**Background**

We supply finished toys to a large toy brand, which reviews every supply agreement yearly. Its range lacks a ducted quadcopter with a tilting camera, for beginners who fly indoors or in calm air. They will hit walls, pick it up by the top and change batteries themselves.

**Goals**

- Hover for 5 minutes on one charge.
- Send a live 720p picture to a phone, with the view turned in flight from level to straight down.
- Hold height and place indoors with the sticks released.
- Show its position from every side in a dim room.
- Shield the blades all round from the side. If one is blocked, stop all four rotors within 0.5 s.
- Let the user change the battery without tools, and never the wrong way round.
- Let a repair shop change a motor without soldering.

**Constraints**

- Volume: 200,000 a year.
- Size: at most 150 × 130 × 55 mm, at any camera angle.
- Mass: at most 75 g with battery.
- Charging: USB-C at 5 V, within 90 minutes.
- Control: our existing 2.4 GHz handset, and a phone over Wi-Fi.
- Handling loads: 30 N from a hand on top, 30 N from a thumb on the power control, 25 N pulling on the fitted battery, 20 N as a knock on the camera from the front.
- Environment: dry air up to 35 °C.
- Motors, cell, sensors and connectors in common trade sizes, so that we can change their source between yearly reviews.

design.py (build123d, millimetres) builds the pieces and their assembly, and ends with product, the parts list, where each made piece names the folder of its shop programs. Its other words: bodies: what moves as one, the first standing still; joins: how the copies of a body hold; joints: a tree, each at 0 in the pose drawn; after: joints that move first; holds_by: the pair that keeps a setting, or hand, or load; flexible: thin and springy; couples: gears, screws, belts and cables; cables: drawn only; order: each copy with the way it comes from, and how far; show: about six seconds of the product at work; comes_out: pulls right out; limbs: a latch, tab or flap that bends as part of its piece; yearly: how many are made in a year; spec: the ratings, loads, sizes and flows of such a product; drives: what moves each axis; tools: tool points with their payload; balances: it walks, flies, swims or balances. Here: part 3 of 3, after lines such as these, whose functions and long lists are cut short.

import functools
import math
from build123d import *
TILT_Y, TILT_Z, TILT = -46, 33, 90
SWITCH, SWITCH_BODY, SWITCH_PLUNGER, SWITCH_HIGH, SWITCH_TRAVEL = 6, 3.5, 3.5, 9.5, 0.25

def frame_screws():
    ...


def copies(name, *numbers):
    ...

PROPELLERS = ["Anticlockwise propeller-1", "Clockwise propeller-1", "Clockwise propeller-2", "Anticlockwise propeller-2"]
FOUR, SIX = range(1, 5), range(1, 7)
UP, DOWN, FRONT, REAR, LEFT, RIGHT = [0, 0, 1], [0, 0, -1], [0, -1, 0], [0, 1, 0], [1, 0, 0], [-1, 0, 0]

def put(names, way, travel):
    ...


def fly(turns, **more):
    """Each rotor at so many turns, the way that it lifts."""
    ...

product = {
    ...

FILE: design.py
    "order": [
        {"put": ["Frame-1"]},
        # A motor's plug goes ahead of it down the pod, out at the pod's foot and up through the wing; its leads are then pressed in between the nibs
        *[put([f"Motor can-{k}", f"Motor shaft-{k}"], UP, 25) for k in FOUR],
        put(copies("Motor cap", *FOUR), UP, 15),
        put(copies("Light strip", 1, 2), UP, 10),
        {"group": "belly", "steps": [{"put": ["Belly cover-1"]}, put(["Flow camera-1"], UP, 15), put(["Foam pad-2"], UP, 10)]},
        put(["@belly"], DOWN, 15),  # the flow camera's plug goes up through the tray ahead of it
        put(copies("Belly screw", 1, 2), DOWN, 15),
        put(["Barometer foam-1"], UP, 10),
        {"group": "flight board", "steps": [
            {"put": ["Flight board-1"]},
            put([*copies("Two-way socket", *SIX), "Servo socket-1", "Flow socket-1", "Link header-1", "Aerial-1"], UP, 10),
            put(["Switch body-1", "Switch plunger-1"], UP, 10),
            put(["Blade header-1", "Barometer-1"], DOWN, 10)]},
        put(["@flight board"], UP, 25),
        put(copies("Board screw", *FOUR), UP, 15),
        put([*copies("Two-way plug", *SIX), "Flow plug-1"], UP, 10),
        {"group": "camera", "steps": [
            {"put": ["Camera front-1"]},
            put(["Camera module-1"], REAR, 15),
            put(["Bezel-1"], FRONT, 5),
            put(["Lens window-1"], FRONT, 5),
            put(["Camera rear-1"], REAR, 10),
            put(copies("Camera screw", 1, 2), REAR, 15),
            put(["Friction washer-1"], LEFT, 5),
            put(["Friction washer-2"], RIGHT, 5)]},
        put(["Servo case-1", "Servo output-1"], UP, 25),
        put(copies("Servo screw", 1, 2), RIGHT, 15),
        put(["Servo plug-1"], UP, 10),
        put(["@camera"], UP, 25),
        put(["Pinion-1"], LEFT, 10),
        put(["Pinion screw-1"], LEFT, 10),
        {"group": "video board", "steps": [
            {"put": ["Video board-1"]},
            put(["Ribbon socket-1", "Aerial-2"], UP, 10),
            put(["Link socket-1"], DOWN, 10)]},
        put(["@video board"], UP, 20),
        put(copies("Board screw", 5, 6), UP, 15),
        put(["Foam pad-1"], UP, 10),  # after the ribbon is in its socket
        put(["Button-1"], UP, 15),
        put(["Canopy-1"], UP, 25),
        put(copies("Diffuser", 1, 2), UP, 10),
        put(copies("Frame screw", *range(1, len(frame_screws()) + 1)), DOWN, 10),
        put(PROPELLERS, UP, 10),
        {"group": "pack", "steps": [
            {"put": ["Pack case-1"]},
            {"group": "charge board", "steps": [{"put": ["Charge board-1"]}, put(["Blade socket-1", "USB socket-1"], UP, 10)]},
            put(["@charge board", "Cell-1"], UP, 10),  # they are soldered together outside the case, and go in as one
            put(["Cell cushion-1"], UP, 10),
            put(["Pack lid-1"], UP, 10),
            put(copies("Pack screw", *FOUR), UP, 10)]},
        put(["@pack"], REAR, 70),
    ],

    "show": [
        {"move": {"power": SWITCH_TRAVEL}, "seconds": 0.3},
        {"light": True, "move": {"power": 0}, "seconds": 0.4},
        {"move": fly(4), "seconds": 1.3, "steady": True},
        {"move": fly(12, tilt=TILT), "seconds": 2, "steady": True},
        {"move": fly(20, tilt=0), "seconds": 2, "steady": True},
    ],
    "spec": {
        "size": [132, 112, 45], "grams": 56,
        "volts": 3.7, "watts": 16, "run_hours": 0.083,  # in a hover
        "loads": [  # a hand on the deck, a thumb on the button, a pull on the latched pack, a knock on the nose and the stalled servo
            {"on": "Canopy-1", "newtons": 30, "way": DOWN},
            {"on": "Button-1", "newtons": 30, "way": DOWN},
            {"on": "Pack case-1", "newtons": 25, "way": REAR},
            {"on": "Camera front-1", "newtons": 20, "way": REAR},
            {"joint": "tilt", "newton_metres": 0.014}],
    },
}
